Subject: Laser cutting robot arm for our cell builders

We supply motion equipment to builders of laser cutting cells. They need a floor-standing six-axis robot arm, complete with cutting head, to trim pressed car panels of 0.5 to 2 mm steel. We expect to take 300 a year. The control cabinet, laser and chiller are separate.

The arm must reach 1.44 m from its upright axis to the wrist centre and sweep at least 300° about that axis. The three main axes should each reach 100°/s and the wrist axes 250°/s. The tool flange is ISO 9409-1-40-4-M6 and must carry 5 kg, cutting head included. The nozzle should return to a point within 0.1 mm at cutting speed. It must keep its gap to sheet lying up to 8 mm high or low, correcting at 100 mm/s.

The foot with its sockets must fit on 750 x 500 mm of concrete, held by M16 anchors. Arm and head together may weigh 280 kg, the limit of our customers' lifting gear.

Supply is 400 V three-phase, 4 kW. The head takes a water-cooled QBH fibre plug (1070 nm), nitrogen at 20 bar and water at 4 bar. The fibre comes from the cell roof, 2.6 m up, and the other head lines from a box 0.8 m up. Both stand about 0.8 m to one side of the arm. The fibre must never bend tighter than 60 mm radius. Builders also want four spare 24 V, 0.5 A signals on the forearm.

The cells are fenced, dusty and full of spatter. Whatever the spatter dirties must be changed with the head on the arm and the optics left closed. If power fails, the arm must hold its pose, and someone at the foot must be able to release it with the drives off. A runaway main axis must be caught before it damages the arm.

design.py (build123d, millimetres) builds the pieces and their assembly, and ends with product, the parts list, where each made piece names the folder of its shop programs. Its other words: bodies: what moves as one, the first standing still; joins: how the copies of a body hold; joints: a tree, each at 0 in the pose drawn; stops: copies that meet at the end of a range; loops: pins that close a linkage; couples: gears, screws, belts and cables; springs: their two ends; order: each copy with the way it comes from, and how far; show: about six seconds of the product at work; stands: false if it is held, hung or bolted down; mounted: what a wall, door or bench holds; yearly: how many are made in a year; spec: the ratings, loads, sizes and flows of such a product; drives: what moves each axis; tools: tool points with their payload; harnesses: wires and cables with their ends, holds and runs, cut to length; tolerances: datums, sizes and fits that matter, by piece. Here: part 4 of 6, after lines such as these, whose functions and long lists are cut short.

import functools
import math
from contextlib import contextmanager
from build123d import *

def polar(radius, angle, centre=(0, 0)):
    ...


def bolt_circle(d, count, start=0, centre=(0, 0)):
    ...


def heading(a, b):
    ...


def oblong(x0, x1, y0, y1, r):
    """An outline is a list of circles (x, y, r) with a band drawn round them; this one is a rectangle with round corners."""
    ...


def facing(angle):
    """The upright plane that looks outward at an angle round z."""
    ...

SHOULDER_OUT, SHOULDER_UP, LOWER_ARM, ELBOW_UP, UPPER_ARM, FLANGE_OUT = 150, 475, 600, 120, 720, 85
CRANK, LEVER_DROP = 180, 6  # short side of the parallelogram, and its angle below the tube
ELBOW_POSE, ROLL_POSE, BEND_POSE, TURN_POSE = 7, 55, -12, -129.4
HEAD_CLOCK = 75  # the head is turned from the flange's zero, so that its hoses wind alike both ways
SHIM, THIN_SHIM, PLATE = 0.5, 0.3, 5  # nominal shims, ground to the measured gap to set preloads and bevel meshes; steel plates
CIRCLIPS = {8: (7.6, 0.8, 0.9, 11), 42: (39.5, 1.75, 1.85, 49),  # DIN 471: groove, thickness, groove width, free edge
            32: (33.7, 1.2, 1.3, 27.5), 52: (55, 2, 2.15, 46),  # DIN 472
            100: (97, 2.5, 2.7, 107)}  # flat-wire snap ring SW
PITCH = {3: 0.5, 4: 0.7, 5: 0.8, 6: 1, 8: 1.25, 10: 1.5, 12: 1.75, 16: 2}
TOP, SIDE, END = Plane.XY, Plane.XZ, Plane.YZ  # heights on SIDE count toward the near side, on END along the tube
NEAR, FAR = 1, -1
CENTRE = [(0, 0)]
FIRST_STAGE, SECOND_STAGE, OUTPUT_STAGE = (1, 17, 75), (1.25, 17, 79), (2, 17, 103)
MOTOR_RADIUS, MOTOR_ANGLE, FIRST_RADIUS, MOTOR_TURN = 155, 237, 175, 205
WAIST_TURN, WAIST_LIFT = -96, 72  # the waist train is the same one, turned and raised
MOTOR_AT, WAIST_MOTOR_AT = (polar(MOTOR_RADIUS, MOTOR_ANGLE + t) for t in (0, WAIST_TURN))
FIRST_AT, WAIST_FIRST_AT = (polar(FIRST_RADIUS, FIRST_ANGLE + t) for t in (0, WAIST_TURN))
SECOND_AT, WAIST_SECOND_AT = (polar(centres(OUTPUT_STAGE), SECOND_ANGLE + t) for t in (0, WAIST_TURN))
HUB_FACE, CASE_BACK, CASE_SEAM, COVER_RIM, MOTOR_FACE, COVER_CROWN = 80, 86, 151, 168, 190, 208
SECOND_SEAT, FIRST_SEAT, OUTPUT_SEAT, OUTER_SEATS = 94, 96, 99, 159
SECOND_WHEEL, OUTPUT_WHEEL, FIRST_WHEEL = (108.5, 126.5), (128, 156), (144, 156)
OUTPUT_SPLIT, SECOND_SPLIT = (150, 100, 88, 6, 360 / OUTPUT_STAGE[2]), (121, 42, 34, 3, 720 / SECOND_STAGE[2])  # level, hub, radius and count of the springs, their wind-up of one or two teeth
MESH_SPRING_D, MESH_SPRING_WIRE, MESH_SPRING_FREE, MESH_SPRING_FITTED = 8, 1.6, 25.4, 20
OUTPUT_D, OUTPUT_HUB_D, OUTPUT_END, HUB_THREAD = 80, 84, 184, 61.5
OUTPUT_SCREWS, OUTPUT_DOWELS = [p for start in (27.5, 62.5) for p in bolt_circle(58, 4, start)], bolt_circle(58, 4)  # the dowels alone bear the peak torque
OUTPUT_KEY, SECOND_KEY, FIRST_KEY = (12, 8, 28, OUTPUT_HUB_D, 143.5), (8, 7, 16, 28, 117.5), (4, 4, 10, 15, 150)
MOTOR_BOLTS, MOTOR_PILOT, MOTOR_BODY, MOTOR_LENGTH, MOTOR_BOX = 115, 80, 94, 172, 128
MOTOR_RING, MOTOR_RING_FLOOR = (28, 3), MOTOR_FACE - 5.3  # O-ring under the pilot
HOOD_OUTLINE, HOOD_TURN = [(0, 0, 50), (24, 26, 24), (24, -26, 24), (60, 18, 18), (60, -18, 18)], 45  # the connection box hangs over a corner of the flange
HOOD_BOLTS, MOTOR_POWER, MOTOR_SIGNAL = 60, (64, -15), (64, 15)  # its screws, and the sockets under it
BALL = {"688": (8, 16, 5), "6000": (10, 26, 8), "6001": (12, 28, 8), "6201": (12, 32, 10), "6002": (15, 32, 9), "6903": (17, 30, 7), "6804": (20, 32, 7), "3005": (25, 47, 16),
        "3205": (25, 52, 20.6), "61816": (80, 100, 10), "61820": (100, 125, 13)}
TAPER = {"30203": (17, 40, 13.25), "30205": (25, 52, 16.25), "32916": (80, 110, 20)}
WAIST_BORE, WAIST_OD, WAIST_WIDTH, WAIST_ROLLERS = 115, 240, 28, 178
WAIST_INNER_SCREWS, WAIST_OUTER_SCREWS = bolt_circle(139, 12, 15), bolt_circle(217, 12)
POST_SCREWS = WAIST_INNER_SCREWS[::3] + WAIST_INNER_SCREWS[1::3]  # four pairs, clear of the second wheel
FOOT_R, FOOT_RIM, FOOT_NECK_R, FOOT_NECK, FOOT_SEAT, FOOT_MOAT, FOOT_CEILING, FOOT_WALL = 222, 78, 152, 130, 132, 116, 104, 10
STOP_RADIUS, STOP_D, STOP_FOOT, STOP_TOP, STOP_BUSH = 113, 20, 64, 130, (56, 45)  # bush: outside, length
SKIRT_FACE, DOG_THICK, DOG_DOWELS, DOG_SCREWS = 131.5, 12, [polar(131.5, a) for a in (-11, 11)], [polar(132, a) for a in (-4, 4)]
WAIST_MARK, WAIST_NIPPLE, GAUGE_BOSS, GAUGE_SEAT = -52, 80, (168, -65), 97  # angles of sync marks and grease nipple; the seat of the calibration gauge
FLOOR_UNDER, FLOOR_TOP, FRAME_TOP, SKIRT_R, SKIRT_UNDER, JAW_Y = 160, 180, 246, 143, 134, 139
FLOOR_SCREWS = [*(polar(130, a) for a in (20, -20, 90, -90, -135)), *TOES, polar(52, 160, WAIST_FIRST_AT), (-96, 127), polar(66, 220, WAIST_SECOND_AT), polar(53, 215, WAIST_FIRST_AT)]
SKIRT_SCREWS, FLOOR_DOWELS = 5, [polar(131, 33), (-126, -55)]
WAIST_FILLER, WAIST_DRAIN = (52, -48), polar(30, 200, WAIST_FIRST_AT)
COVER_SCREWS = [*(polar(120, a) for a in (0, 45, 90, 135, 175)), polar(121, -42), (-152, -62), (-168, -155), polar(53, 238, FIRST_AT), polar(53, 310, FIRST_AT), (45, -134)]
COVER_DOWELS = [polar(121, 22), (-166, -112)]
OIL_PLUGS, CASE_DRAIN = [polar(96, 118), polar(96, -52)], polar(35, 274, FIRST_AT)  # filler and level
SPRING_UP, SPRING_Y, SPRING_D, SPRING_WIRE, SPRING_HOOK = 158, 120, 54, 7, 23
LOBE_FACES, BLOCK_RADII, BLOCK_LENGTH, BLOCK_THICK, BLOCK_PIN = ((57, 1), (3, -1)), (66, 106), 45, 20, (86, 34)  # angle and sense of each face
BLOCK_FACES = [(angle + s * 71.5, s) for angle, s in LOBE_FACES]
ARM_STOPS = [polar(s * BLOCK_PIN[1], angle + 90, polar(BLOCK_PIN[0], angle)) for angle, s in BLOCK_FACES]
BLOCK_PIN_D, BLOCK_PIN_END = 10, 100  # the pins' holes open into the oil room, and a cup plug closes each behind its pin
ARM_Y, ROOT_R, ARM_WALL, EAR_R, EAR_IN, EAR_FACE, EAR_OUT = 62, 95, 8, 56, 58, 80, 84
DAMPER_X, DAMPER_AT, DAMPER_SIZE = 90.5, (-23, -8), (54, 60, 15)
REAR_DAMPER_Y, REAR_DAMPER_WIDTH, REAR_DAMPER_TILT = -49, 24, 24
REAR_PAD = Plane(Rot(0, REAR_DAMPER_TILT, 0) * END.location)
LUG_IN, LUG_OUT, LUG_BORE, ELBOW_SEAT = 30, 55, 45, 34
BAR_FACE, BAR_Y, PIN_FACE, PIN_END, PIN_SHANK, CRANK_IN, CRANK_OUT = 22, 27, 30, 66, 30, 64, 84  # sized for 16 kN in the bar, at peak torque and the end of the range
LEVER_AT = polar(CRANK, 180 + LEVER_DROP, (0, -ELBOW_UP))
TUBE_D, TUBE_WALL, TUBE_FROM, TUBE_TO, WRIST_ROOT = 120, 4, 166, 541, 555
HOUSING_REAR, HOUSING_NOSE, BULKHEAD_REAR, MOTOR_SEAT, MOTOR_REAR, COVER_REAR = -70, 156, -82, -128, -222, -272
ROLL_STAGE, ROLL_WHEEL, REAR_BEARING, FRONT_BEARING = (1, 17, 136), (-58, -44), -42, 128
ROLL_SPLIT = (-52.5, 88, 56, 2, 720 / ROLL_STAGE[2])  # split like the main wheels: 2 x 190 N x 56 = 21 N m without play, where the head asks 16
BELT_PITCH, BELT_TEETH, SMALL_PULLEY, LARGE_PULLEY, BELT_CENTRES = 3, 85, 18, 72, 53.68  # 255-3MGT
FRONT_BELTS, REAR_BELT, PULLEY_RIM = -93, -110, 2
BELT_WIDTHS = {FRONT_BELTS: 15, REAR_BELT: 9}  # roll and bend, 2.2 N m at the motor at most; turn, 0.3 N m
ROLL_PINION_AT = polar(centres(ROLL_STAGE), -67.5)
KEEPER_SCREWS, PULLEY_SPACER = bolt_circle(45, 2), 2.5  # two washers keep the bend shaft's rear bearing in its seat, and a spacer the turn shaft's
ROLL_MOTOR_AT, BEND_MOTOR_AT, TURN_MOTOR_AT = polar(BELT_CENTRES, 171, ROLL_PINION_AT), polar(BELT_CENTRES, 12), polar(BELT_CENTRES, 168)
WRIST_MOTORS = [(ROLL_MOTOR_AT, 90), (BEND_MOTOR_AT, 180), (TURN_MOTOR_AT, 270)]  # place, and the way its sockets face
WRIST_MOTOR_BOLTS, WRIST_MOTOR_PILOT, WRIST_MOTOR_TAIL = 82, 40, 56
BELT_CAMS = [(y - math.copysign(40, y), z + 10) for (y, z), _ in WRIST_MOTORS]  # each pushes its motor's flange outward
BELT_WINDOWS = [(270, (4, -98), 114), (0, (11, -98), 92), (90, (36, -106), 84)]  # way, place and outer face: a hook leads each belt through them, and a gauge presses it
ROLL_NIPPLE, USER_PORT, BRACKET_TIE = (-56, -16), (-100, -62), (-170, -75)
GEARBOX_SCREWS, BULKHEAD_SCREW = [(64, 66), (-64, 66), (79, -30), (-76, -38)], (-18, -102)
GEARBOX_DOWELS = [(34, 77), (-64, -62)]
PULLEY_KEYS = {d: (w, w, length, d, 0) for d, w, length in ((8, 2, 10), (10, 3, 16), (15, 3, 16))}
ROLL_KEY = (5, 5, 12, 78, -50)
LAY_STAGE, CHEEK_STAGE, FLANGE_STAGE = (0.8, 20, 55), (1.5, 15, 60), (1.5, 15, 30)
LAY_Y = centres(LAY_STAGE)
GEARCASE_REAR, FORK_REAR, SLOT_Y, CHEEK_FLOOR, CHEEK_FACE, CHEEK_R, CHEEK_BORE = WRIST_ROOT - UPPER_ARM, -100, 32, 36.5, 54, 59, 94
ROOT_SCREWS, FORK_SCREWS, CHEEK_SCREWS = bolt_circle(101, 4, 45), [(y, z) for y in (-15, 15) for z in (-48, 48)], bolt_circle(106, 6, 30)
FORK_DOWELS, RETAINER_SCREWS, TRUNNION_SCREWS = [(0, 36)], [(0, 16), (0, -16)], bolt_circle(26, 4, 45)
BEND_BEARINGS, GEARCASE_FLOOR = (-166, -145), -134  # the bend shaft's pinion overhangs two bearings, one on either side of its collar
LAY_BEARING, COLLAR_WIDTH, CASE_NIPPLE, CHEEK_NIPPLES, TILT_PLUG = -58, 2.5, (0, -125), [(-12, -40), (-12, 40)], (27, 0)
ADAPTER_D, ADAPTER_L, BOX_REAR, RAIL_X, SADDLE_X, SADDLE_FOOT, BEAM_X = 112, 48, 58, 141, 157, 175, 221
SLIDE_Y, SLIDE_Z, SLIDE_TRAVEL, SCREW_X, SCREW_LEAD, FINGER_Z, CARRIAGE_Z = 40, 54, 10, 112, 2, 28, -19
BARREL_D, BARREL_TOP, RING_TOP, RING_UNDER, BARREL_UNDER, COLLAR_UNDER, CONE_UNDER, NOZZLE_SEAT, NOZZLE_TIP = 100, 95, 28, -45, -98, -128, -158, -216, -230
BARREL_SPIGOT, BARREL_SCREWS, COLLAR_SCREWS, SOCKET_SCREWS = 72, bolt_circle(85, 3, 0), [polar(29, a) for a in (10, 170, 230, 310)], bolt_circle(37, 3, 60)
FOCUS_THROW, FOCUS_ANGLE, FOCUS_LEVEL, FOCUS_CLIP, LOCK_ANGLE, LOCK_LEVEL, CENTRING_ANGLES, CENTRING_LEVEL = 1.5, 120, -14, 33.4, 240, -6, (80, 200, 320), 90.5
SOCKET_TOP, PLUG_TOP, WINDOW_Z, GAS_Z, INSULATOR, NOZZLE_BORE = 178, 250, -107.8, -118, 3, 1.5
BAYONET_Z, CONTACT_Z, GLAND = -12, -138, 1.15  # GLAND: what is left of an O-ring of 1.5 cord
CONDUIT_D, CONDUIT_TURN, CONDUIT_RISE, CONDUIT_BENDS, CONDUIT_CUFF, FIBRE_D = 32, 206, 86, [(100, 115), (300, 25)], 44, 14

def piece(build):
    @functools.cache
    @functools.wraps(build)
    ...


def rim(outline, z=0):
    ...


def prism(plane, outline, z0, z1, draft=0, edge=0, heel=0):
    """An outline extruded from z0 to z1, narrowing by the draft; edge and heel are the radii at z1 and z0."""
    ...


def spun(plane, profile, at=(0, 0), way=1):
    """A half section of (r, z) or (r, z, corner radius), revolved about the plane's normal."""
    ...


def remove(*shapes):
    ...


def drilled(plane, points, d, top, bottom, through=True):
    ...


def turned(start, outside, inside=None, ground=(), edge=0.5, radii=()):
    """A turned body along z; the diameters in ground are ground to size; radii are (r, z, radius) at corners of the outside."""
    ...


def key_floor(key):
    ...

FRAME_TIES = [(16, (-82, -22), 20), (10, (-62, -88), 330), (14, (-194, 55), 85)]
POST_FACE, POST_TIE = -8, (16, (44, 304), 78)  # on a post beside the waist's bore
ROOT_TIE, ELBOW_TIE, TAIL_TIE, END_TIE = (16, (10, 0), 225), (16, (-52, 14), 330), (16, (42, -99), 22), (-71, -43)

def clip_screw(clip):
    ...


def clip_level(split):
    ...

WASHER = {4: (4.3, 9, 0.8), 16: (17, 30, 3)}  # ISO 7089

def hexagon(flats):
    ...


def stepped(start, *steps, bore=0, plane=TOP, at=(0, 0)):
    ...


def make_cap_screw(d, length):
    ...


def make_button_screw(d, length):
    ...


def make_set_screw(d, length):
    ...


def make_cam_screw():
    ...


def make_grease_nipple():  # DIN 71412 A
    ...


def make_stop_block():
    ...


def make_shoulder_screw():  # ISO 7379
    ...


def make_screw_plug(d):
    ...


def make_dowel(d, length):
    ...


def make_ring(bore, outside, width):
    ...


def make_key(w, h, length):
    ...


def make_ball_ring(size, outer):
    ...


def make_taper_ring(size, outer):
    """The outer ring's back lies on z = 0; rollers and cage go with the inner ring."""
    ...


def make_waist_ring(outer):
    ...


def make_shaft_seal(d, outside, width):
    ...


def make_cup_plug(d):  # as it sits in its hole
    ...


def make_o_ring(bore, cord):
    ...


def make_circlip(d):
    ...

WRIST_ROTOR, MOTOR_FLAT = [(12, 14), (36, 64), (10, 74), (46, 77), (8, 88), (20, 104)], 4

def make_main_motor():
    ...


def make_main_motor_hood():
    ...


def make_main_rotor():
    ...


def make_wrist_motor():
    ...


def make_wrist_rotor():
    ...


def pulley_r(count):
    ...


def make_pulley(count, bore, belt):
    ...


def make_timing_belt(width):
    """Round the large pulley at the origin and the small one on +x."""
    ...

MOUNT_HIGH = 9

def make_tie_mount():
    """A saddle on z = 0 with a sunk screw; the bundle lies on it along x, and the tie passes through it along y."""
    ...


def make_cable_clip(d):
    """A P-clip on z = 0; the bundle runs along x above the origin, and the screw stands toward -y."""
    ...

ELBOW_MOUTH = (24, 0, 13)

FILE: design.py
@piece
def make_hose_elbow():
    with BuildPart() as fitting:
        add(prism(TOP, hexagon(11), 0, 5))
        add(stepped(-5, (6, 1), (10.5, 19)))
        add(stepped(0, (8, 12), (12, ELBOW_MOUTH[0]), plane=END, at=ELBOW_MOUTH[1:]))
        remove(stepped(-5, (3.4, 15)), stepped(0, (3, 12), (6, ELBOW_MOUTH[0]), plane=END, at=ELBOW_MOUTH[1:]))
    return fitting.part


@piece
def make_sensor_socket():
    with BuildPart() as socket:
        add(prism(TOP, hexagon(12), 0, 5))
        add(stepped(-6, (8, 1), (11, 14), (12, 23)))
        add(stepped(0, (6.3, 14), plane=END, at=(0, 10)))
    return socket.part


@piece
def make_sensor_contact():
    with BuildPart() as contact:
        add(prism(TOP, hexagon(8), 0, 3))
        add(stepped(-22.8, (2, -10), (6, 1), (6.3, 11)))
    return contact.part


@piece
def make_cable_plug():
    with BuildPart() as plug:
        add(stepped(-9, (16, 3), (13, 6), (15, 30), (15, 10, 38), (10, 44)))
        remove(stepped(-9, (12, 0)))
    return plug.part


FIBRE_PORTS = [Pos(0, 0, PLUG_TOP - SOCKET_TOP - 32) * Rot(0, tilt, 0) for tilt in (52, -60)]


@piece
def make_fibre_socket():  # mates with a QBH plug: bayonet and lock ring; its seal and the sprung contacts that close the fibre's interlock loop are inside
    lock = SOCKET_TOP + BAYONET_Z
    with BuildPart() as socket:
        turned(CENTRING_LEVEL - 4, [(19.2, BARREL_TOP), (45, BARREL_TOP + 5), (29, SOCKET_TOP - 30), (25, SOCKET_TOP - 29), (28, SOCKET_TOP)], [(14, SOCKET_TOP - 40), (18, SOCKET_TOP)])
        drilled(TOP, SOCKET_SCREWS, 3.8, BARREL_TOP, BARREL_TOP + 5)  # it shifts 0.4 each way under its screws
        remove(stepped(lock - 1.6, (23.4, lock + 1.5)), prism(TOP, oblong(-1.7, 1.7, -11.7, 11.7, 0.5), lock, SOCKET_TOP))
    return socket.part


@piece
def make_fibre_plug():
    top = PLUG_TOP - SOCKET_TOP
    with BuildPart() as plug:
        add(stepped(-38, (17.96, 0), (22, 34), (26, top - 12), (24.08, top)))
        add([stepped(0, (9, 22), (11, 32), plane=Plane(port)) for port in FIBRE_PORTS])
        add(stepped(-11.3, (3, 11.3), plane=END, at=(0, BAYONET_Z)))
        remove(*(stepped(z, (19, z + 2), bore=17.6) for z in (-28, -22)))  # the two interlock rings
    return plug.part


def along_conduit(length):
    """The section that lies so far along the conduit from the top of the fibre plug."""
    place, left = Pos(0, 0, min(length, CONDUIT_RISE)), max(length - CONDUIT_RISE, 0)
    for radius, angle in CONDUIT_BENDS:
        turn = min(angle, math.degrees(left / radius))
        place, left = place * Pos(radius, 0, 0) * Rot(0, turn, 0) * Pos(-radius, 0, 0), left - radius * math.radians(turn)
    return place * Pos(0, 0, left)


CONDUIT_LENGTH = CONDUIT_RISE + sum(radius * math.radians(angle) for radius, angle in CONDUIT_BENDS)


@piece
def make_fibre_conduit():
    root, start = CONDUIT_D - 2, CONDUIT_RISE
    with BuildPart() as conduit:
        add(stepped(-12, (root, CONDUIT_RISE), bore=24))
        for radius, angle in CONDUIT_BENDS:
            place = along_conduit(start)
            revolve(place * Face(rim([(0, 0, root / 2)]), [rim([(0, 0, 12)])]), Axis((place * Pos(radius, 0, 0)).position, (0, 1, 0)), angle)
            start += radius * math.radians(angle)
        add(spun(Plane(along_conduit(start)), [(12, 0), (root / 2, 0), (root / 2, 20), (11, CONDUIT_CUFF), (FIBRE_D / 2, CONDUIT_CUFF), (FIBRE_D / 2, CONDUIT_CUFF - 12)]))
        add([stepped(0, (CONDUIT_D, 4), bore=27, plane=Plane(along_conduit(at))) for at in range(10, int(start) - 4, 8)])
    return conduit.part


@piece
def make_hose_clamp():
    with BuildPart() as clamp:
        add(stepped(0, (CONDUIT_D - 0.4, 9), bore=CONDUIT_D - 2))
        add(stepped(-8, (8, 8), (7, 14), plane=SIDE, at=(CONDUIT_D / 2 + 3.3, 4.5)))
    return clamp.part


# ---- The build, step by step: each call places copies, and enters them in their body and in the order of assembly ----
# Screws and the lock nut go in with locking compound; gear case seams, the heads of the output screws and of the waist post's, plugs and fittings with sealant.
# Axes 1 to 3 run in gear oil ISO VG 320. The waist bearing and the gears of axes 4 to 6 take lithium EP grease through nipples and a plug.
# The taper roller bearings, most of which the oil does not reach, and the spring bushes are packed with that grease as they go in.
SHOULDER = Pos(SHOULDER_OUT, 0, SHOULDER_UP)
ELBOW = SHOULDER * Pos(0, 0, LOWER_ARM)
UPPER = ELBOW * Rot(0, ELBOW_POSE, 0) * Pos(0, 0, ELBOW_UP)
ROLL = UPPER * Rot(ROLL_POSE, 0, 0)
WRIST = ROLL * Pos(UPPER_ARM, 0, 0)
BEND = WRIST * Rot(0, BEND_POSE, 0)
TURN = BEND * Rot(TURN_POSE, 0, 0)
FLANGE = TURN * Pos(FLANGE_OUT, 0, 0)
HEAD = FLANGE * Rot(HEAD_CLOCK, 0, 0)
BARREL = HEAD * Pos(BEAM_X, 0, 0)
FLOOR, ACROSS, ALONG = Location(), SIDE.location, END.location
CRANK_ANGLE, CROSS_TURN = 180 + LEVER_DROP - ELBOW_POSE, 180 + TURN_POSE * FLANGE_STAGE[2] / FLANGE_STAGE[1]
LAYSHAFTS = {joint: ((-s * LAY_Y, 0), 90 - 90 * s - s * wheel * CHEEK_STAGE[2] / CHEEK_STAGE[1]) for joint, s, wheel in (("bend", FAR, BEND_POSE), ("turn", NEAR, BEND_POSE + CROSS_TURN))}  # place and angle
ORANGE, DARK, STEEL, GEAR_STEEL, CAST_ALLOY, ALLOY = "#f2620f paint", "#35322a anodised aluminium", "bright steel", "case-hardening steel 16MnCr5", "aluminium A356", "aluminium 6061-T6"
PIECES, SHAPES, PLACES, BODIES, JOINS, ORDER, JOINTS, COUPLES = {}, {}, {}, {}, [], [[]], [], []


def made(name, material, finish, **more):
    folder = name.lower().replace(" ", "_")
    PIECES[name], SHAPES[name] = dict(folder=folder, material=material, finish=finish, **more), globals()["make_" + folder]
    return name


def bought(name, sold_as, make, *sizes, **more):
    PIECES[name], SHAPES[name] = dict(bought=sold_as, **more), functools.partial(make, *sizes)
    return name


def threads(male, d, pitch, z0, z1, points=CENTRE):
    return [{"male": male, "d": d, "pitch": pitch, "from": [*p, z0], "to": [*p, z1]} for p in points]


def radial_thread(d, r0, r1):
    return [{"male": False, "d": d, "pitch": PITCH[d], "from": [round(r0, 1), 0, 0], "to": [round(r1, 1), 0, 0]}]


def on(base, at=(0, 0), z=0, way=1, turn=0):
    return base * Pos(*at, z) * Rot(0, 0, turn) * Rot(0 if way > 0 else 180, 0, 0)


def point(base, *at):
    return [round(v, 4) for v in (base * Pos(*at)).position]


def toward(base, *way):
    return [round(v, 8) for v in ((base * Pos(*(way or (0, 0, 1)))).position - base.position).normalized()]


def lay(name, place, body):
    PLACES.setdefault(name, []).append(place)
    BODIES.setdefault(body, []).append(copy := f"{name}-{len(PLACES[name])}")
    return copy


def step(copies, come=None, travel=80, **more):
    ORDER[-1].append({"put": list(copies), **({"from": come, "travel": travel} if come and ORDER[-1] else {}), **more})


def put(name, place, body, come=(0, 0, 1), travel=80, into=None, by="press"):
    """One copy, which comes from a direction of its own frame."""
    step([copy := lay(name, place, body)], toward(place, *come), travel)
    if into:
        JOINS.append([copy, into, by])
    return copy


def put_all(name, places, body, travel, into=None, by="press"):
    step(copies := [lay(name, place, body) for place in places], toward(places[0]), travel)
    JOINS.extend([copy, into, by] for copy in copies if into)
    return copies


@contextmanager
def aside(name, come=None, travel=120, **more):
    """What is put inside this is built on the bench, and then fitted as one."""
    ORDER.append([])
    yield
    steps = ORDER.pop()
    ORDER[-1].append({"group": name, "steps": steps})
    step(["@" + name], come, travel, **more)


BELOW = (0, 0, -1)


def screws(d, length, base, points, z, body, way=1, button=False, painted=False):
    kind, standard, make = ("Button", "ISO7380", make_button_screw) if button else ("Cap", "ISO4762", make_cap_screw)
    name = bought(f"{kind} screw M{d}x{length}" + " painted" * painted, f"{standard} M{d}x{length}", make, d, length, **({"finish": ORANGE} if painted else {}))
    return put_all(name, [on(base, p, z, way) for p in points], body, length + 3)


def set_screw(d, length, place, body, travel=30):
    return put(bought(f"Set screw M{d}x{length}", f"ISO4026 M{d}x{length}", make_set_screw, d, length), place, body, travel=travel)


def washer(d, place, body, travel=30):
    return put(bought(f"Washer M{d}", f"ISO7089 M{d}", make_ring, *WASHER[d]), place, body, travel=travel)


def dowels(d, length, base, points, z, body, into, way=1):
    return put_all(bought(f"Dowel {d}x{length}", f"ISO2338 {d}x{length}", make_dowel, d, length), [on(base, p, z, way) for p in points], body, length + 3, into)


def shim(bore, outside, place, body, thick=SHIM, travel=30, come=(0, 0, 1)):
    name = bought(f"Shim {bore}x{outside}", f"shim ring {bore} x {outside} x {thick}, steel, DIN 988", make_ring, bore + 0.1, outside - 0.1, thick, material="steel", finish=STEEL, grams=round((outside ** 2 - bore ** 2) * thick * 0.0062, 1))
    return put(name, place, body, come, travel)


def circlip(d, place, body, come=(0, 0, 1)):
    groove, thick, width, edge = CIRCLIPS[d]
    kind, standard = ("bore", "DIN 472") if groove > d else ("shaft", "DIN 471" if d < OUTPUT_SPLIT[1] else "of flat wire, SW")
    return put(bought(f"{kind.title()} circlip {d}", f"{kind} circlip {standard} {d} x {thick}, groove {groove} x {width}", make_circlip, d, material="spring steel", finish="blackened steel",
                      grams=round(abs(groove ** 2 - edge ** 2) * thick * 0.0058, 1), flexible=True), place, body, come)


def end_screw(name, d, length, outside, thick, place, body, travel=60):
    with aside(name, toward(place), travel):
        put(bought(f"End washer M{d}", f"shaft end washer {d + 0.3} x {outside} x {thick}", make_ring, d + 0.3, outside, thick, material="steel", finish="zinc steel", grams=round(outside ** 2 * thick * 0.0058)), place, body)
        screws(d, length, place, CENTRE, thick, body)


def nipple(place, body):
    put(bought("Grease nipple", "grease nipple DIN 71412 A, M6x1", make_grease_nipple, material="steel", finish="zinc steel", grams=3, threads=threads(True, 6, 1, 0, -5)), place, body, travel=15)


def o_ring(bore, cord, place, body):
    return put(bought(f"O-ring {bore}x{cord}", f"ORING {bore}x{cord}", make_o_ring, bore, cord, material="rubber NBR"), place, body, travel=30)


def oil_plugs(places):
    put_all(bought("Oil plug", "screw plug M12x1.5 x 10, steel, hexagon socket 6, with moulded-in seal", make_screw_plug, 12, material="mild steel S235", finish=ORANGE, grams=12, threads=threads(True, 12, 1.5, 0, -10)), places, "frame", 20)


def key(size, place, body, shaft):
    w, h, length, _, z = size
    name = bought(f"Key {w}x{h}x{length}", f"parallel key DIN 6885 A {w} x {h} x {length}", make_key, w, h, length, material="steel C45", finish=STEEL, grams=round(w * h * length * 0.0073, 1))
    return put(name, place * Pos(key_floor(size), 0, z), body, (1, 0, 0), 12, shaft)


def bearing(size, place, shaft, housing, come=(0, 0, 1), travel=80, floats=False, cups=None):
    """Both rings in one step, unless the cup is laid by with the cups; shaft and housing are (body, copy). A floating bearing has a sliding seat in its housing."""
    d, outside, width = {**BALL, **TAPER}[size]
    kind = "taper roller" if size in TAPER else "sealed double-row angular contact ball" if size[0] == "3" else "sealed deep groove ball"
    sold_as = f"BEARING {size}" if size[0] == "6" and len(size) < 5 else f"{kind} bearing {size}, {d} x {outside} x {width}"
    rings, shares = [], (0.003, 0.0013) if size in TAPER else (0.0013, 0.0031)
    for outer, (body, seat) in enumerate((shaft, housing)):
        name = bought(f"Bearing {size} {'outer' if outer else 'inner'} ring", sold_as, make_taper_ring if size in TAPER else make_ball_ring, size, bool(outer),
                      material="bearing steel 100Cr6", finish="ground steel", grams=round((outside ** 2 - d ** 2) * width * shares[outer], 1))
        rings.append(lay(name, place, body))
        if not (outer and floats):
            JOINS.append([rings[-1], seat, "press"])  # in an H7 bore, or on a shaft of nominal size, a ring is only a close fit
    if cups is not None and size in TAPER:
        cups.append(rings.pop())
    step(rings, toward(place, *come), travel)


def seal(d, outside, width, place, body, housing, come=(0, 0, 1)):
    name = bought(f"Shaft seal {d}x{outside}", f"rotary shaft seal {d} x {outside} x {width}, nbr", make_shaft_seal, d, outside, width, material="rubber NBR", finish="black rubber", grams=round((outside ** 2 - d ** 2) * width * 0.0017))
    return put(name, place, body, come, 70, housing)


def clip(where, base, z, body, way=1, length=10):
    d, at, turn = where
    name = bought(f"Cable clip {d}", f"P-clip {d} mm, band 12 wide, plastic-coated steel, M5", make_cable_clip, d, material="mild steel S235", finish="black plastic", grams=d / 2)
    copy = put(name, on(base, at, z, way, turn + 180 * (way < 0)), body, travel=30)
    screws(5, length, base, [clip_screw(where)], z + 2 * way, body, way)
    return {"by": copy, "at": point(base, *at, z + way * (d / 2 + 2)), "along": toward(base, *polar(1, turn), 0)}


def tie_mount(where, base, z, body, way=1, length=10):
    """The bundle is tied on when it is laid, and is cut free to change it."""
    d, at, turn = where
    copy = put(bought("Tie mount", "cable tie saddle mount 20 x 15, M5, for ties to 9 wide", make_tie_mount, material="PA66", finish="black plastic", grams=2), on(base, at, z, way, turn), body, travel=20)
    screws(5, length, base, [at], z + 2 * way, body, way, True)
    return {"tie": copy, "at": point(base, *at, z + way * (MOUNT_HIGH + d / 2)), "along": toward(base, *polar(1, turn), 0)}


def hinge(name, parent, body, place, axis=(0, 0, 1), **more):
    JOINTS.append({"name": name, "type": "hinge", "on": parent, "moves": body, "at": point(place), "axis": toward(place, *axis), **more})


def geared(follows, drive, ratio, follower, driver, **more):
    COUPLES.append({"follows": follows, "drive": drive, "ratio": ratio, "between": [follower, driver], **more})


def meshed(at, turn, count, mate_at, mate_count):
    """The angle at which a gear stands in mesh with another that stands at turn."""
    line = heading(at, mate_at)
    return (line + 180 + (180 + (line - turn) * count) / mate_count) % 360


SPRINGS = []


def split_wheel(kind, split, place, body, shaft, hand, come=(0, 0, 1)):
    """The keyed half, its springs and the wound-up loose half, whose teeth are drawn in line with the others."""
    level, hub, radius, count, wind = split
    wheel = put(made(f"{kind} wheel", GEAR_STEEL, STEEL), place, body, come, into=shaft)
    seats = [on(place, z=level, turn=360 * k / count + hand * wind / 2) * Pos(radius, MESH_SPRING_FITTED / 2, 0) * ACROSS for k in range(count)]
    step(springs := [lay(made("Mesh spring", "spring steel", STEEL), seat, body) for seat in seats], toward(place, *come), 20)
    SPRINGS.extend({"copy": spring, "from": [body, point(seat)], "to": [body, point(seat, 0, 0, MESH_SPRING_FITTED)]} for spring, seat in zip(springs, seats))
    put(made(f"{kind} wheel half", GEAR_STEEL, STEEL), on(place, turn=hand * wind), body, come)
    if hub in CIRCLIPS:
        circlip(hub, on(place, z=clip_level(split)), body)
    return wheel


X, Y, Z = (1, 0, 0), (0, 1, 0), (0, 0, 1)
hinge("waist", "base", "frame", FLOOR, range=[-170, 170])
hinge("shoulder", "frame", "lower arm", SHOULDER, Y, range=[-70, 70])
hinge("elbow", "lower arm", "upper arm", ELBOW, Y, range=[-65 - ELBOW_POSE, 70 - ELBOW_POSE])
hinge("roll", "upper arm", "tube", ROLL, X, range=[-150 - ROLL_POSE, 150 - ROLL_POSE])
hinge("bend", "tube", "wrist", WRIST, Y, range=[-115 - BEND_POSE, 115 - BEND_POSE])
hinge("turn", "wrist", "head", BEND, X, range=[-300 - TURN_POSE, 300 - TURN_POSE])
hinge("height slide", "head", "barrel", HEAD * Pos(RAIL_X + 7, 0, CARRIAGE_Z), type="slide", range=[-SLIDE_TRAVEL, SLIDE_TRAVEL])
hinge("crank", "frame", "crank", SHOULDER, Y)
hinge("bar", "crank", "bar", on(SHOULDER * ACROSS, polar(CRANK, CRANK_ANGLE)), BELOW)
MAIN_MOTOR = "AC servo motor 300 V, 1.1 kW, 3.5 N m, 3000 rpm, with pinion, oil-tight shaft, resolver, PTC and 24 V brake 5 N m"
WRIST_MOTOR = "AC servo motor 300 V, 400 W, 1.27 N m, 5000 rpm top, IP65, with resolver, PTC and 24 V brake 1.5 N m"
SLIDE_DRIVE = "ball screw servo actuator 24 V 60 W, 0.08 N m, screw 8 x 2, with encoder and brake 0.1 N m"


class Train:
    """One of the three main gear trains: its plane, the side it lies on, and the joint that it drives."""

    def __init__(self, joint, base, way, turn, inner, outer, sense, stands=0):
        self.joint, self.base, self.way, self.turn, self.inner, self.outer, self.sense = joint, base, way, turn, ("frame", inner), ("frame", outer), sense
        self.second, self.first, self.motor = (polar(math.hypot(*p), heading((0, 0), p) + turn) for p in (SECOND_AT, FIRST_AT, MOTOR_AT))
        self.second_turn = meshed((0, 0), stands, OUTPUT_STAGE[2], self.second, OUTPUT_STAGE[1])
        self.first_turn = meshed(self.second, self.second_turn, SECOND_STAGE[2], self.first, SECOND_STAGE[1])
        self.centre, self.out = on(base, way=way, turn=stands), toward(base, 0, 0, way)

    def gears(self, output, output_shaft):
        """The output wheel, and the two layshafts, which get their bearings on the bench and come sideways into mesh. The set goes into its case as one."""
        key(OUTPUT_KEY, self.centre, output, output_shaft)
        wheel, self.parts, self.cups = split_wheel("Output", OUTPUT_SPLIT, self.centre, output, output_shaft, -self.way), {}, []
        for kind, at, mate, turn, key_size, size, seat in (("Second", self.second, (0, 0), self.second_turn, SECOND_KEY, "30203", SECOND_SEAT), ("First", self.first, self.second, self.first_turn, FIRST_KEY, "6201", FIRST_SEAT)):
            body, place = f"{self.joint} {kind.lower()} shaft", on(self.base, at, 0, self.way, turn)
            with aside(body, toward(self.base, *polar(1, heading(mate, at)), 0)):
                shaft = put(made(f"{kind} shaft", GEAR_STEEL, STEEL), place, body)
                key(key_size, place, body, shaft)
                if kind == "First":
                    self.parts[kind] = shaft, put(made("First wheel", GEAR_STEEL, STEEL), place, body, into=shaft)
                else:
                    with aside(f"{self.joint} second wheel", toward(place, *BELOW)):
                        self.parts[kind] = shaft, split_wheel(kind, SECOND_SPLIT, place, body, shaft, self.way)
                bearing(size, on(place, z=seat), (body, shaft), self.inner, BELOW)
                bearing(size, on(place, z=OUTER_SEATS + {**BALL, **TAPER}[size][2], way=-1), (body, shaft), self.outer, BELOW, floats=kind == "First", cups=self.cups)
            hinge(body, "frame", body, on(place, z=OUTPUT_WHEEL[0]))
        geared(f"{self.joint} first shaft", f"{self.joint} second shaft", -SECOND_STAGE[2] / SECOND_STAGE[1], self.parts["First"][0], self.parts["Second"][1])
        geared(f"{self.joint} second shaft", self.joint, self.sense * OUTPUT_STAGE[2] / OUTPUT_STAGE[1], self.parts["Second"][0], wheel)

    def preload(self):
        """The outer cups are pressed onto their shims on the bench, before the case is closed."""
        shim(28, 40, on(self.base, self.second, self.way * (OUTER_SEATS + TAPER["30203"][2]), self.way), "frame", come=BELOW)
        for cup in self.cups:
            step([cup], [-c for c in self.out], 40)

    def drive(self):
        body, turn = f"{self.joint} rotor", MOTOR_TURN + self.turn + HOOD_TURN * (1 - self.way)
        self.place, spin = (on(self.base, self.motor, self.way * MOTOR_FACE, self.way, t) for t in (turn, meshed(self.first, self.first_turn, FIRST_STAGE[2], self.motor, FIRST_STAGE[1])))
        o_ring(*MOTOR_RING, on(self.place, z=(MOTOR_RING_FLOOR - MOTOR_FACE - 3) / 2), "frame")
        self.by = [lay(bought("Main motor", MAIN_MOTOR, make_main_motor, material="aluminium and steel", finish=ORANGE, grams=4000,
                              threads=threads(False, 4, 0.7, MOTOR_BOX, MOTOR_BOX - 10, bolt_circle(HOOD_BOLTS, 3, 60 + HOOD_TURN))), self.place, "frame"),
                   lay(bought("Main motor rotor", MAIN_MOTOR, make_main_rotor, material="case-hardened steel", finish=STEEL, grams=1600), spin, body)]
        step(self.by, self.out)
        screws(8, 25, self.base, bolt_circle(MOTOR_BOLTS, 4, turn + 45, self.motor), self.way * (MOTOR_FACE + 11), "frame", self.way, painted=True)
        self.hood_place = on(self.place, turn=HOOD_TURN)
        self.hood = put(bought("Main motor connection box", MAIN_MOTOR, make_main_motor_hood, material="aluminium", finish=ORANGE, grams=300), self.hood_place, "frame", travel=40)
        screws(4, 45, self.hood_place, bolt_circle(HOOD_BOLTS, 3, 60), MOTOR_BOX + 37, "frame", painted=True)
        hinge(body, "frame", body, spin)
        geared(body, f"{self.joint} first shaft", -FIRST_STAGE[2] / FIRST_STAGE[1], self.by[1], self.parts["First"][1])


AXIS_2 = SHOULDER * ACROSS
WAIST_TRAIN = Train("waist", Pos(0, 0, WAIST_LIFT), 1, WAIST_TURN, "Waist floor-1", "Frame-1", 1)
ARM_TRAIN = Train("shoulder", AXIS_2, FAR, 0, "Frame-1", "Left gear cover-1", -1)
CRANK_TRAIN = Train("crank", AXIS_2, NEAR, 0, "Frame-1", "Right gear cover-1", 1, CRANK_ANGLE)
BAR = on(AXIS_2, polar(CRANK, CRANK_ANGLE))
HOLDS, SIDES = {}, {NEAR: "right", FAR: "left"}


def spring_pivot(name, place, body, swing):
    with aside(name, toward(place), 50):
        bush = put(made("Spring bush", "phosphor bronze", "#4a3018 bronze"), place, name)
        put(made("Spring eye", "structural steel S355", ORANGE), place, name, into=bush)
    put(bought("Spring pivot screw", "shoulder screw 16 x 40, M12, ISO 7379, 12.9", make_shoulder_screw, material="alloy steel", finish="blackened steel", grams=110, threads=threads(True, 12, 1.75, 0, -18)), place, body, travel=62)
    hinge(name, body, name, Pos(point(place, 0, 0, 20)), Y, range=[-swing, swing], holds_by="load")  # the spring's pull lines the eye up as the shoulder moves


def bar_pin(place, body, lever):
    put(made("Bar pin", "alloy steel 42CrMo4", "blackened steel"), place, body, BELOW, 50, lever)


def build_waist():
    foot = put(made("Foot", "cast iron", ORANGE), FLOOR, "base")
    bush = put(bought("Stop bush", "polyurethane spring 20 x 56 x 45, 90 Shore A", make_ring, STOP_D - 0.3, STOP_BUSH[0] + 0.3, STOP_BUSH[1], material="rubber", finish="black rubber", grams=115),
               Pos(-STOP_RADIUS, 0, FOOT_MOAT - STOP_BUSH[1]), "base", into=foot)
    put(made("Stop pin", "alloy steel 42CrMo4", "blackened steel"), Pos(-STOP_RADIUS, 0, 0), "base", into=bush)
    with aside("waist gearbox", [0, 0, 1]):
        floor = put(made("Waist floor", "cast iron", ORANGE), FLOOR, "frame")
        nipple(on(facing(WAIST_NIPPLE).location, (0, FOOT_SEAT + WAIST_WIDTH / 2), SKIRT_R), "frame")
        oil_plugs([on(FLOOR, WAIST_DRAIN, FLOOR_UNDER + 3, -1)])
        sold_as, seat = "bolted crossed roller bearing 115 x 240 x 28, static 135 kN", Pos(0, 0, FOOT_SEAT)
        step([lay(bought("Waist bearing outer ring", sold_as, make_waist_ring, True, material="bearing steel", finish="ground steel", grams=3971), seat, "frame"),
              lay(bought("Waist bearing inner ring", sold_as, make_waist_ring, False, material="bearing steel", finish="ground steel", grams=2829, threads=threads(False, 8, 1.25, WAIST_WIDTH, 0, WAIST_INNER_SCREWS)), seat, "base")], [0, 0, -1])
        screws(8, 30, FLOOR, WAIST_OUTER_SCREWS, FOOT_SEAT + 8.6, "frame", -1)
        dowels(8, 30, FLOOR, DOG_DOWELS, SKIRT_FACE + 19, "frame", floor, -1)
        put(made("Stop dog", "structural steel S355", "zinc steel"), FLOOR, "frame", BELOW)
        screws(6, 16, FLOOR, DOG_SCREWS, SKIRT_FACE - DOG_THICK + 6.5, "frame", -1)
        seal(160, 190, 15, Pos(0, 0, FLOOR_UNDER + 2), "frame", floor)
        with aside("waist gears", [0, 0, 1]):
            post = put(made("Waist post", "steel C45", STEEL), WAIST_TRAIN.centre, "base")
            WAIST_TRAIN.gears("base", post)
        screws(8, 20, FLOOR, POST_SCREWS, FLOOR_UNDER + 9, "base")
        dowels(8, 20, FLOOR, FLOOR_DOWELS, FLOOR_TOP - 10, "frame", floor)
        with aside("frame", [0, 0, 1]):
            frame = put(made("Frame", "cast iron", ORANGE), FLOOR, "frame")
            WAIST_TRAIN.preload()
            seal(80, 100, 10, on(FLOOR, z=OUTER_SEATS + WAIST_LIFT + 11, way=-1), "frame", frame)
            for s in (NEAR, FAR):
                seal(80, 100, 10, on(AXIS_2, z=s * (CASE_BACK + 2), way=s), "frame", frame)
            oil_plugs([on(FLOOR, WAIST_FILLER, FRAME_TOP - 2)])
            for pin, (angle, s) in zip(dowels(BLOCK_PIN_D, 35, AXIS_2, ARM_STOPS, FAR * BLOCK_PIN_END, "frame", frame), BLOCK_FACES):
                put(bought("Stop buffer", "polyurethane buffer block 40 x 45 x 20 with a hole of 10, 90 Shore A", make_stop_block, material="rubber", finish="black rubber", grams=41),
                    on(AXIS_2, z=FAR * (CASE_BACK - 1 - BLOCK_THICK / 2), way=s, turn=angle), "frame", (0, 0, s), 25, pin)
            put_all(bought("Cup plug", f"cup plug DIN 443, {BLOCK_PIN_D}, steel", make_cup_plug, BLOCK_PIN_D, material="mild steel S235", finish="zinc steel", grams=1),
                    [on(AXIS_2, p, FAR * BLOCK_PIN_END, FAR) for p in ARM_STOPS], "frame", 30, frame)
        screws(8, 25, FLOOR, FLOOR_SCREWS, FLOOR_UNDER + 9, "frame", -1)
    screws(8, 40, FLOOR, WAIST_INNER_SCREWS, FOOT_CEILING + 1, "base", -1)
    put(made("Harness liner", "acetal (POM)", "black plastic"), FLOOR, "base", travel=155, into=post)

def build_shoulder():
    with aside("lower arm", [1, 0, 0], 400):
        arm = put(made("Lower arm", CAST_ALLOY, ORANGE), SHOULDER, "lower arm")
        HOLDS["root"] = tie_mount(ROOT_TIE, AXIS_2, FAR * 54, "lower arm", length=12)
        for name, seat in (("Damper", on(SHOULDER * ALONG, DAMPER_AT, DAMPER_X)), ("Rear damper", on(SHOULDER * REAR_PAD.location, (REAR_DAMPER_Y, DAMPER_AT[1]), -DAMPER_X, -1))):
            put(made(name, "rubber NR", "black rubber"), seat, "lower arm", into=arm, by="glue")
            put(bought("Damper sleeve", "steel spacer sleeve 6.2 x 8 x 15", make_ring, 6.2, 8, DAMPER_SIZE[2], material="steel", finish="zinc steel", grams=2), seat, "lower arm")
            screws(6, 25, seat, CENTRE, DAMPER_SIZE[2], "lower arm", button=True)
        bearing("61816", on(AXIS_2, z=ARM_Y - 10), ("crank", "Crank-1"), ("lower arm", arm))
        with aside("crank", toward(AXIS_2)):
            bar_pin(BAR, "crank", put(made("Crank", "ductile iron", ORANGE), on(AXIS_2, turn=CRANK_ANGLE), "crank"))
            screws(8, 25, BAR, CENTRE, CRANK_OUT - 9, "crank")
    for train, body, side in ((ARM_TRAIN, "lower arm", "Left"), (CRANK_TRAIN, "crank", "Right")):
        s = train.way
        with aside(f"{train.joint} gears", train.out):
            shaft = put(made("Output shaft", "alloy steel 42CrMo4", STEEL), train.centre, body)
            train.gears(body, shaft)
            bearing("32916", on(train.centre, z=OUTPUT_SEAT), (body, shaft), train.inner, BELOW)
            bearing("32916", on(train.centre, z=OUTER_SEATS + 20, way=-1), (body, shaft), train.outer, BELOW, cups=train.cups)
            o_ring(77, 1.5, on(train.centre, z=HUB_FACE + 1.3, way=-1), body)
            dowels(10, 32, train.centre, OUTPUT_DOWELS, HUB_FACE + 15, body, shaft, -1)
        screws(10, 120, train.centre, OUTPUT_SCREWS, OUTPUT_END, body)
        dowels(8, 20, AXIS_2, COVER_DOWELS, s * (CASE_SEAM - 10), "frame", "Frame-1", s)
        with aside(f"{side.lower()} cover", train.out):
            put(made(f"{side} gear cover", "cast iron", ORANGE), AXIS_2, "frame")
            shim(90, 110, on(train.centre, z=OUTER_SEATS + 20), "frame", come=BELOW)
            train.preload()
            spring_pivot(f"{side.lower()} lower eye", on(AXIS_2, (0, SPRING_UP), s * CASE_SEAM, -s, 90 + 90 * s), "frame", 86)
        screws(8, 20, AXIS_2, COVER_SCREWS, s * (CASE_SEAM + 10), "frame", s, painted=True)
        oil_plugs([*(on(AXIS_2, p, s * 179, s) for p in OIL_PLUGS), on(AXIS_2, CASE_DRAIN, s * (COVER_RIM + 1), s)])
        train.drive()
    HOLDS["arm"] = tie_mount(POST_TIE, ALONG, POST_FACE, "frame")
    for name, where in zip(("frame", "right", "left"), FRAME_TIES):
        HOLDS[name] = tie_mount(where, FLOOR, FRAME_TOP + 2, "frame")
    WAIST_TRAIN.drive()


def belt_drive(joint, shaft_body, shaft, at, bore, level, motor_at):
    """The keyed pulley of a wrist drive, and its belt."""
    place, width = on(PLACES[shaft[:-2]][0], z=level), BELT_WIDTHS[level]
    key(PULLEY_KEYS[bore], place, shaft_body, shaft)
    key_top = key_floor(PULLEY_KEYS[bore]) + PULLEY_KEYS[bore][1]
    pulley = put(bought(f"Pulley 72 bore {bore}", f"timing pulley 3MGT, 72 teeth, bore {bore} H7 with keyway and tapped hole", make_pulley, LARGE_PULLEY, bore, width, material="aluminium", finish="aluminium",
                        grams=9 * (width + 2 * PULLEY_RIM), threads=radial_thread(4, pulley_r(LARGE_PULLEY), key_top)), place, shaft_body, BELOW)
    set_screw(4, 8, on(place * ALONG, z=key_top + 8), shaft_body)
    belt = lay(bought(f"Timing belt {width}", f"timing belt GT3 3MGT, 3 mm pitch, {width} wide, endless, 255 long", make_timing_belt, width, material="rubber", finish="black rubber", grams=round(0.6 * width), flexible=True),
               on(UPPER * ALONG, at, level, turn=heading(at, motor_at)), "upper arm")
    step([belt], in_place="wound")  # an endless belt, slipped over its pulleys
    COUPLES.append({"follows": f"{joint} rotor", "drive": shaft_body, "ratio": -LARGE_PULLEY / SMALL_PULLEY, "between": [belt.replace("Timing belt", "Motor pulley"), pulley], "belt": belt})


def drive_shaft(joint, motor_at):
    shaft = put(made(f"{joint.title()} drive shaft", "steel C45", STEEL), on(UPPER * ALONG, turn=heading((0, 0), motor_at)), f"{joint} shaft")
    put(made(f"{joint.title()} shaft pinion", GEAR_STEEL, STEEL), on(WRIST * ALONG, turn=meshed(*LAYSHAFTS[joint], LAY_STAGE[2], (0, 0), LAY_STAGE[1])), f"{joint} shaft", into=shaft)
    return shaft


def build_upper_arm():
    axial, side, body = UPPER * ALONG, UPPER * ACROSS, "upper arm"
    pinion_turn = heading(ROLL_PINION_AT, ROLL_MOTOR_AT) + 2 * 360 / LARGE_PULLEY
    spindle_turn = meshed(ROLL_PINION_AT, pinion_turn, ROLL_STAGE[1], (0, 0), ROLL_STAGE[2]) + 15 * 360 / ROLL_STAGE[2]  # its sync groove points down at the zero of roll
    spindle_place, pinion_place = on(axial, turn=spindle_turn), on(axial, ROLL_PINION_AT, turn=pinion_turn)
    housing = put(made("Elbow housing", CAST_ALLOY, ORANGE), UPPER, body)
    for s in (NEAR, FAR):
        bearing("30205", on(ELBOW * ACROSS, z=s * ELBOW_SEAT, way=s), ("lower arm", f"Elbow shaft-{1 if s == NEAR else 2}"), (body, housing))
        seal(42, 52, 4, on(ELBOW * ACROSS, z=s * LUG_OUT, way=-s), body, housing, BELOW)
    bar_pin(on(side, LEVER_AT), body, housing)
    nipple(on(side, ROLL_NIPPLE, FAR * 90, FAR), body)
    HOLDS["elbow"] = tie_mount(ELBOW_TIE, UPPER, -118, body, -1)
    bearing("61820", on(axial, z=FRONT_BEARING), ("tube", "Roll spindle-1"), (body, housing))
    seal(110, 130, 12, on(axial, z=HOUSING_NOSE - 1, way=-1), body, housing, BELOW)
    with aside("tubular shaft", toward(axial), 300):
        spindle = put(made("Roll spindle", "structural steel S355", ORANGE, threads=threads(True, 75, 1.5, -68, -61)), spindle_place, "tube")
        tube = put(made("Arm tube", "structural steel S355", ORANGE), ROLL * ALONG, "tube", into=spindle, by="weld")
        put(made("Tube end ring", "structural steel S355", ORANGE), ROLL * ALONG, "tube", into=tube, by="weld")
    bearing("61816", on(axial, z=REAR_BEARING), ("tube", spindle), (body, housing), BELOW)
    key(ROLL_KEY, spindle_place, "tube", spindle)
    with aside("roll gears", toward(axial, *BELOW)):  # the pinion gets both bearings on the bench, and comes sideways into mesh
        wheel = split_wheel("Roll", ROLL_SPLIT, spindle_place, "tube", spindle, 1, BELOW)
        with aside("roll pinion", toward(axial, *ROLL_PINION_AT, 0)):
            pinion = put(made("Roll pinion", GEAR_STEEL, STEEL), pinion_place, "roll pinion")
            bearing("6000", on(pinion_place, z=REAR_BEARING), ("roll pinion", pinion), (body, housing))
            bearing("6000", on(pinion_place, z=HOUSING_REAR - 9), ("roll pinion", pinion), (body, "Bulkhead-1"), BELOW)
    put(made("Lock nut", "steel C45", "blackened steel", threads=threads(False, 75, 1.5, 3, 9)), on(axial, z=ROLL_WHEEL[0], way=-1), "tube")
    hinge("roll pinion", body, "roll pinion", on(pinion_place, z=ROLL_WHEEL[0]))
    geared("roll pinion", "roll", -ROLL_STAGE[2] / ROLL_STAGE[1], pinion, wheel)
    dowels(6, 30, axial, GEARBOX_DOWELS, HOUSING_REAR + 9, body, housing, -1)
    with aside("bulkhead", toward(axial, *BELOW)):
        bulkhead = put(made("Bulkhead", ALLOY, ORANGE), axial, body)
        bearing("6002", on(axial, z=HOUSING_REAR - 9), ("bend shaft", "Bend drive shaft-1"), (body, bulkhead))
        for k, p in enumerate(KEEPER_SCREWS, 1):
            end_screw(f"keeper screw {k}", 5, 10, 18, 1.5, on(axial, p, HOUSING_REAR), body)
    with aside("wrist gear case", toward(axial)):
        case = put(made("Wrist gear case", ALLOY, ORANGE), WRIST * ALONG, "tube")
        nipple(on(WRIST * ALONG * ACROSS, CASE_NIPPLE, TUBE_D / 2), "tube")
        dowels(6, 16, WRIST * ALONG, FORK_DOWELS, FORK_REAR - 8, "tube", case)
    screws(6, 25, WRIST * ALONG, ROOT_SCREWS, GEARCASE_REAR + 12, "tube", painted=True)
    with aside("bend drive shaft", toward(axial), 800):
        drive_shaft("bend", BEND_MOTOR_AT)
        for z, come, travel in zip(BEND_BEARINGS, (BELOW, Z), (700, 40)):
            bearing("6804", on(WRIST * ALONG, z=z), ("bend shaft", "Bend shaft pinion-1"), ("tube", case), come, travel)
    circlip(32, on(WRIST * ALONG, z=BEND_BEARINGS[1] + BALL["6804"][2]), "tube")
    with aside("wrist", toward(axial), 800):
        build_wrist()
    screws(6, 25, WRIST * ALONG, FORK_SCREWS, FORK_REAR + 13, "tube", painted=True)
    belt_drive("roll", "roll pinion", pinion, ROLL_PINION_AT, 10, FRONT_BELTS, ROLL_MOTOR_AT)
    for joint, bore, level, motor_at in (("bend", 15, FRONT_BELTS, BEND_MOTOR_AT), ("turn", 8, REAR_BELT, TURN_MOTOR_AT)):
        hinge(f"{joint} shaft", "tube", f"{joint} shaft", axial)
        belt_drive(joint, f"{joint} shaft", f"{joint.title()} drive shaft-1", (0, 0), bore, level, motor_at)
    put(bought("Pulley spacer", f"steel spacer sleeve 8.1 x 10 x {PULLEY_SPACER}", make_ring, 8.1, 10, PULLEY_SPACER, material="steel", finish="zinc steel", grams=0.5),
        on(axial, z=REAR_BELT - BELT_WIDTHS[REAR_BELT] / 2 - PULLEY_RIM, way=-1), "turn shaft", travel=20)
    with aside("motor plate", toward(axial, *BELOW)):
        plate = put(made("Motor plate", CAST_ALLOY, ORANGE), axial, body)
        bearing("688", on(axial, z=MOTOR_SEAT + 4), ("turn shaft", "Turn drive shaft-1"), (body, plate))
    screws(6, 40, axial, GEARBOX_SCREWS, BULKHEAD_REAR - 15, body, -1)
    screws(6, 25, axial, [BULKHEAD_SCREW], BULKHEAD_REAR - 15, body, -1)
    for joint, (at, turn), driven, level in zip(("roll", "bend", "turn"), WRIST_MOTORS, (ROLL_PINION_AT, (0, 0), (0, 0)), (FRONT_BELTS, FRONT_BELTS, REAR_BELT)):
        spin = on(axial, at, MOTOR_SEAT, -1, heading(driven, at) + 180 / SMALL_PULLEY)
        with aside(f"{joint} motor", toward(spin)):
            step(unit := [lay(bought("Wrist motor", WRIST_MOTOR, make_wrist_motor, material="aluminium and steel", finish=ORANGE, grams=1200, threads=threads(False, 4, 0.7, MOTOR_SEAT - MOTOR_REAR, MOTOR_SEAT - MOTOR_REAR - 9, bolt_circle(WRIST_MOTOR_TAIL, 2, 90))), on(axial, at, MOTOR_SEAT, -1, turn), body),
                          lay(bought("Wrist motor rotor", WRIST_MOTOR, make_wrist_rotor, material="steel", finish=STEEL, grams=480), spin, f"{joint} rotor")])
            put(bought(f"Motor pulley {BELT_WIDTHS[level]}", "timing pulley 3MGT, 18 teeth, bore 10 H7 with flat and tapped hole", make_pulley, SMALL_PULLEY, 10, BELT_WIDTHS[level], material="steel", finish=STEEL, grams=BELT_WIDTHS[level] + 2,
                       threads=radial_thread(3, pulley_r(SMALL_PULLEY), MOTOR_FLAT)), seat := on(spin, z=MOTOR_SEAT - level), f"{joint} rotor", BELOW)
            set_screw(3, 3, on(seat * ALONG, z=MOTOR_FLAT + 3), f"{joint} rotor")
        for p in (corners := bolt_circle(WRIST_MOTOR_BOLTS, 4, 45, at)):
            washer(4, on(axial, p, MOTOR_SEAT - 7, -1), body)
        screws(4, 16, axial, corners, MOTOR_SEAT - 7 - WASHER[4][2], body, -1)
        hinge(f"{joint} rotor", body, f"{joint} rotor", spin)
    put_all(bought("Belt cam", "eccentric cam screw M4 x 8, head 10, throw 0.8", make_cam_screw, material="alloy steel", finish="blackened steel", grams=4, threads=threads(True, 4, 0.7, 0, -8)),
            [on(axial, p, MOTOR_SEAT, -1) for p in BELT_CAMS], body, 110)
    for angle, at, face in BELT_WINDOWS:
        put(bought("Window cap", "rubber-covered end cap 24 x 4", make_ring, 0, 24.2, 4, material="rubber NBR", finish="black rubber", grams=4), on(axial * facing(angle).location, at, face - 6), body, travel=20, into=plate)
    put(made("Motor end plate", "mild steel S235", ORANGE), on(axial, z=MOTOR_REAR - PLATE), body, BELOW)
    screws(4, 12, axial, [p for at, turn in WRIST_MOTORS for p in bolt_circle(WRIST_MOTOR_TAIL, 2, turn + 90, at)], MOTOR_REAR - PLATE, body, -1, True)
    HOLDS["tail"] = tie_mount(TAIL_TIE, axial, MOTOR_REAR - PLATE, body, -1, 8)


def bevel(name, stage, which, make, *sizes, grams, hub=""):
    """Each pair is lapped together by its maker, and is shimmed here to the mounting distance that leaves 0.02 of play."""
    return bought(name, f"straight bevel {'gear' if which == 2 else 'pinion shaft'} module {stage[0]}, {stage[which]} teeth for {stage[3 - which]}, case-hardened, lapped as a pair{hub}", make, *sizes, material="case-hardened steel", finish=STEEL, grams=grams)
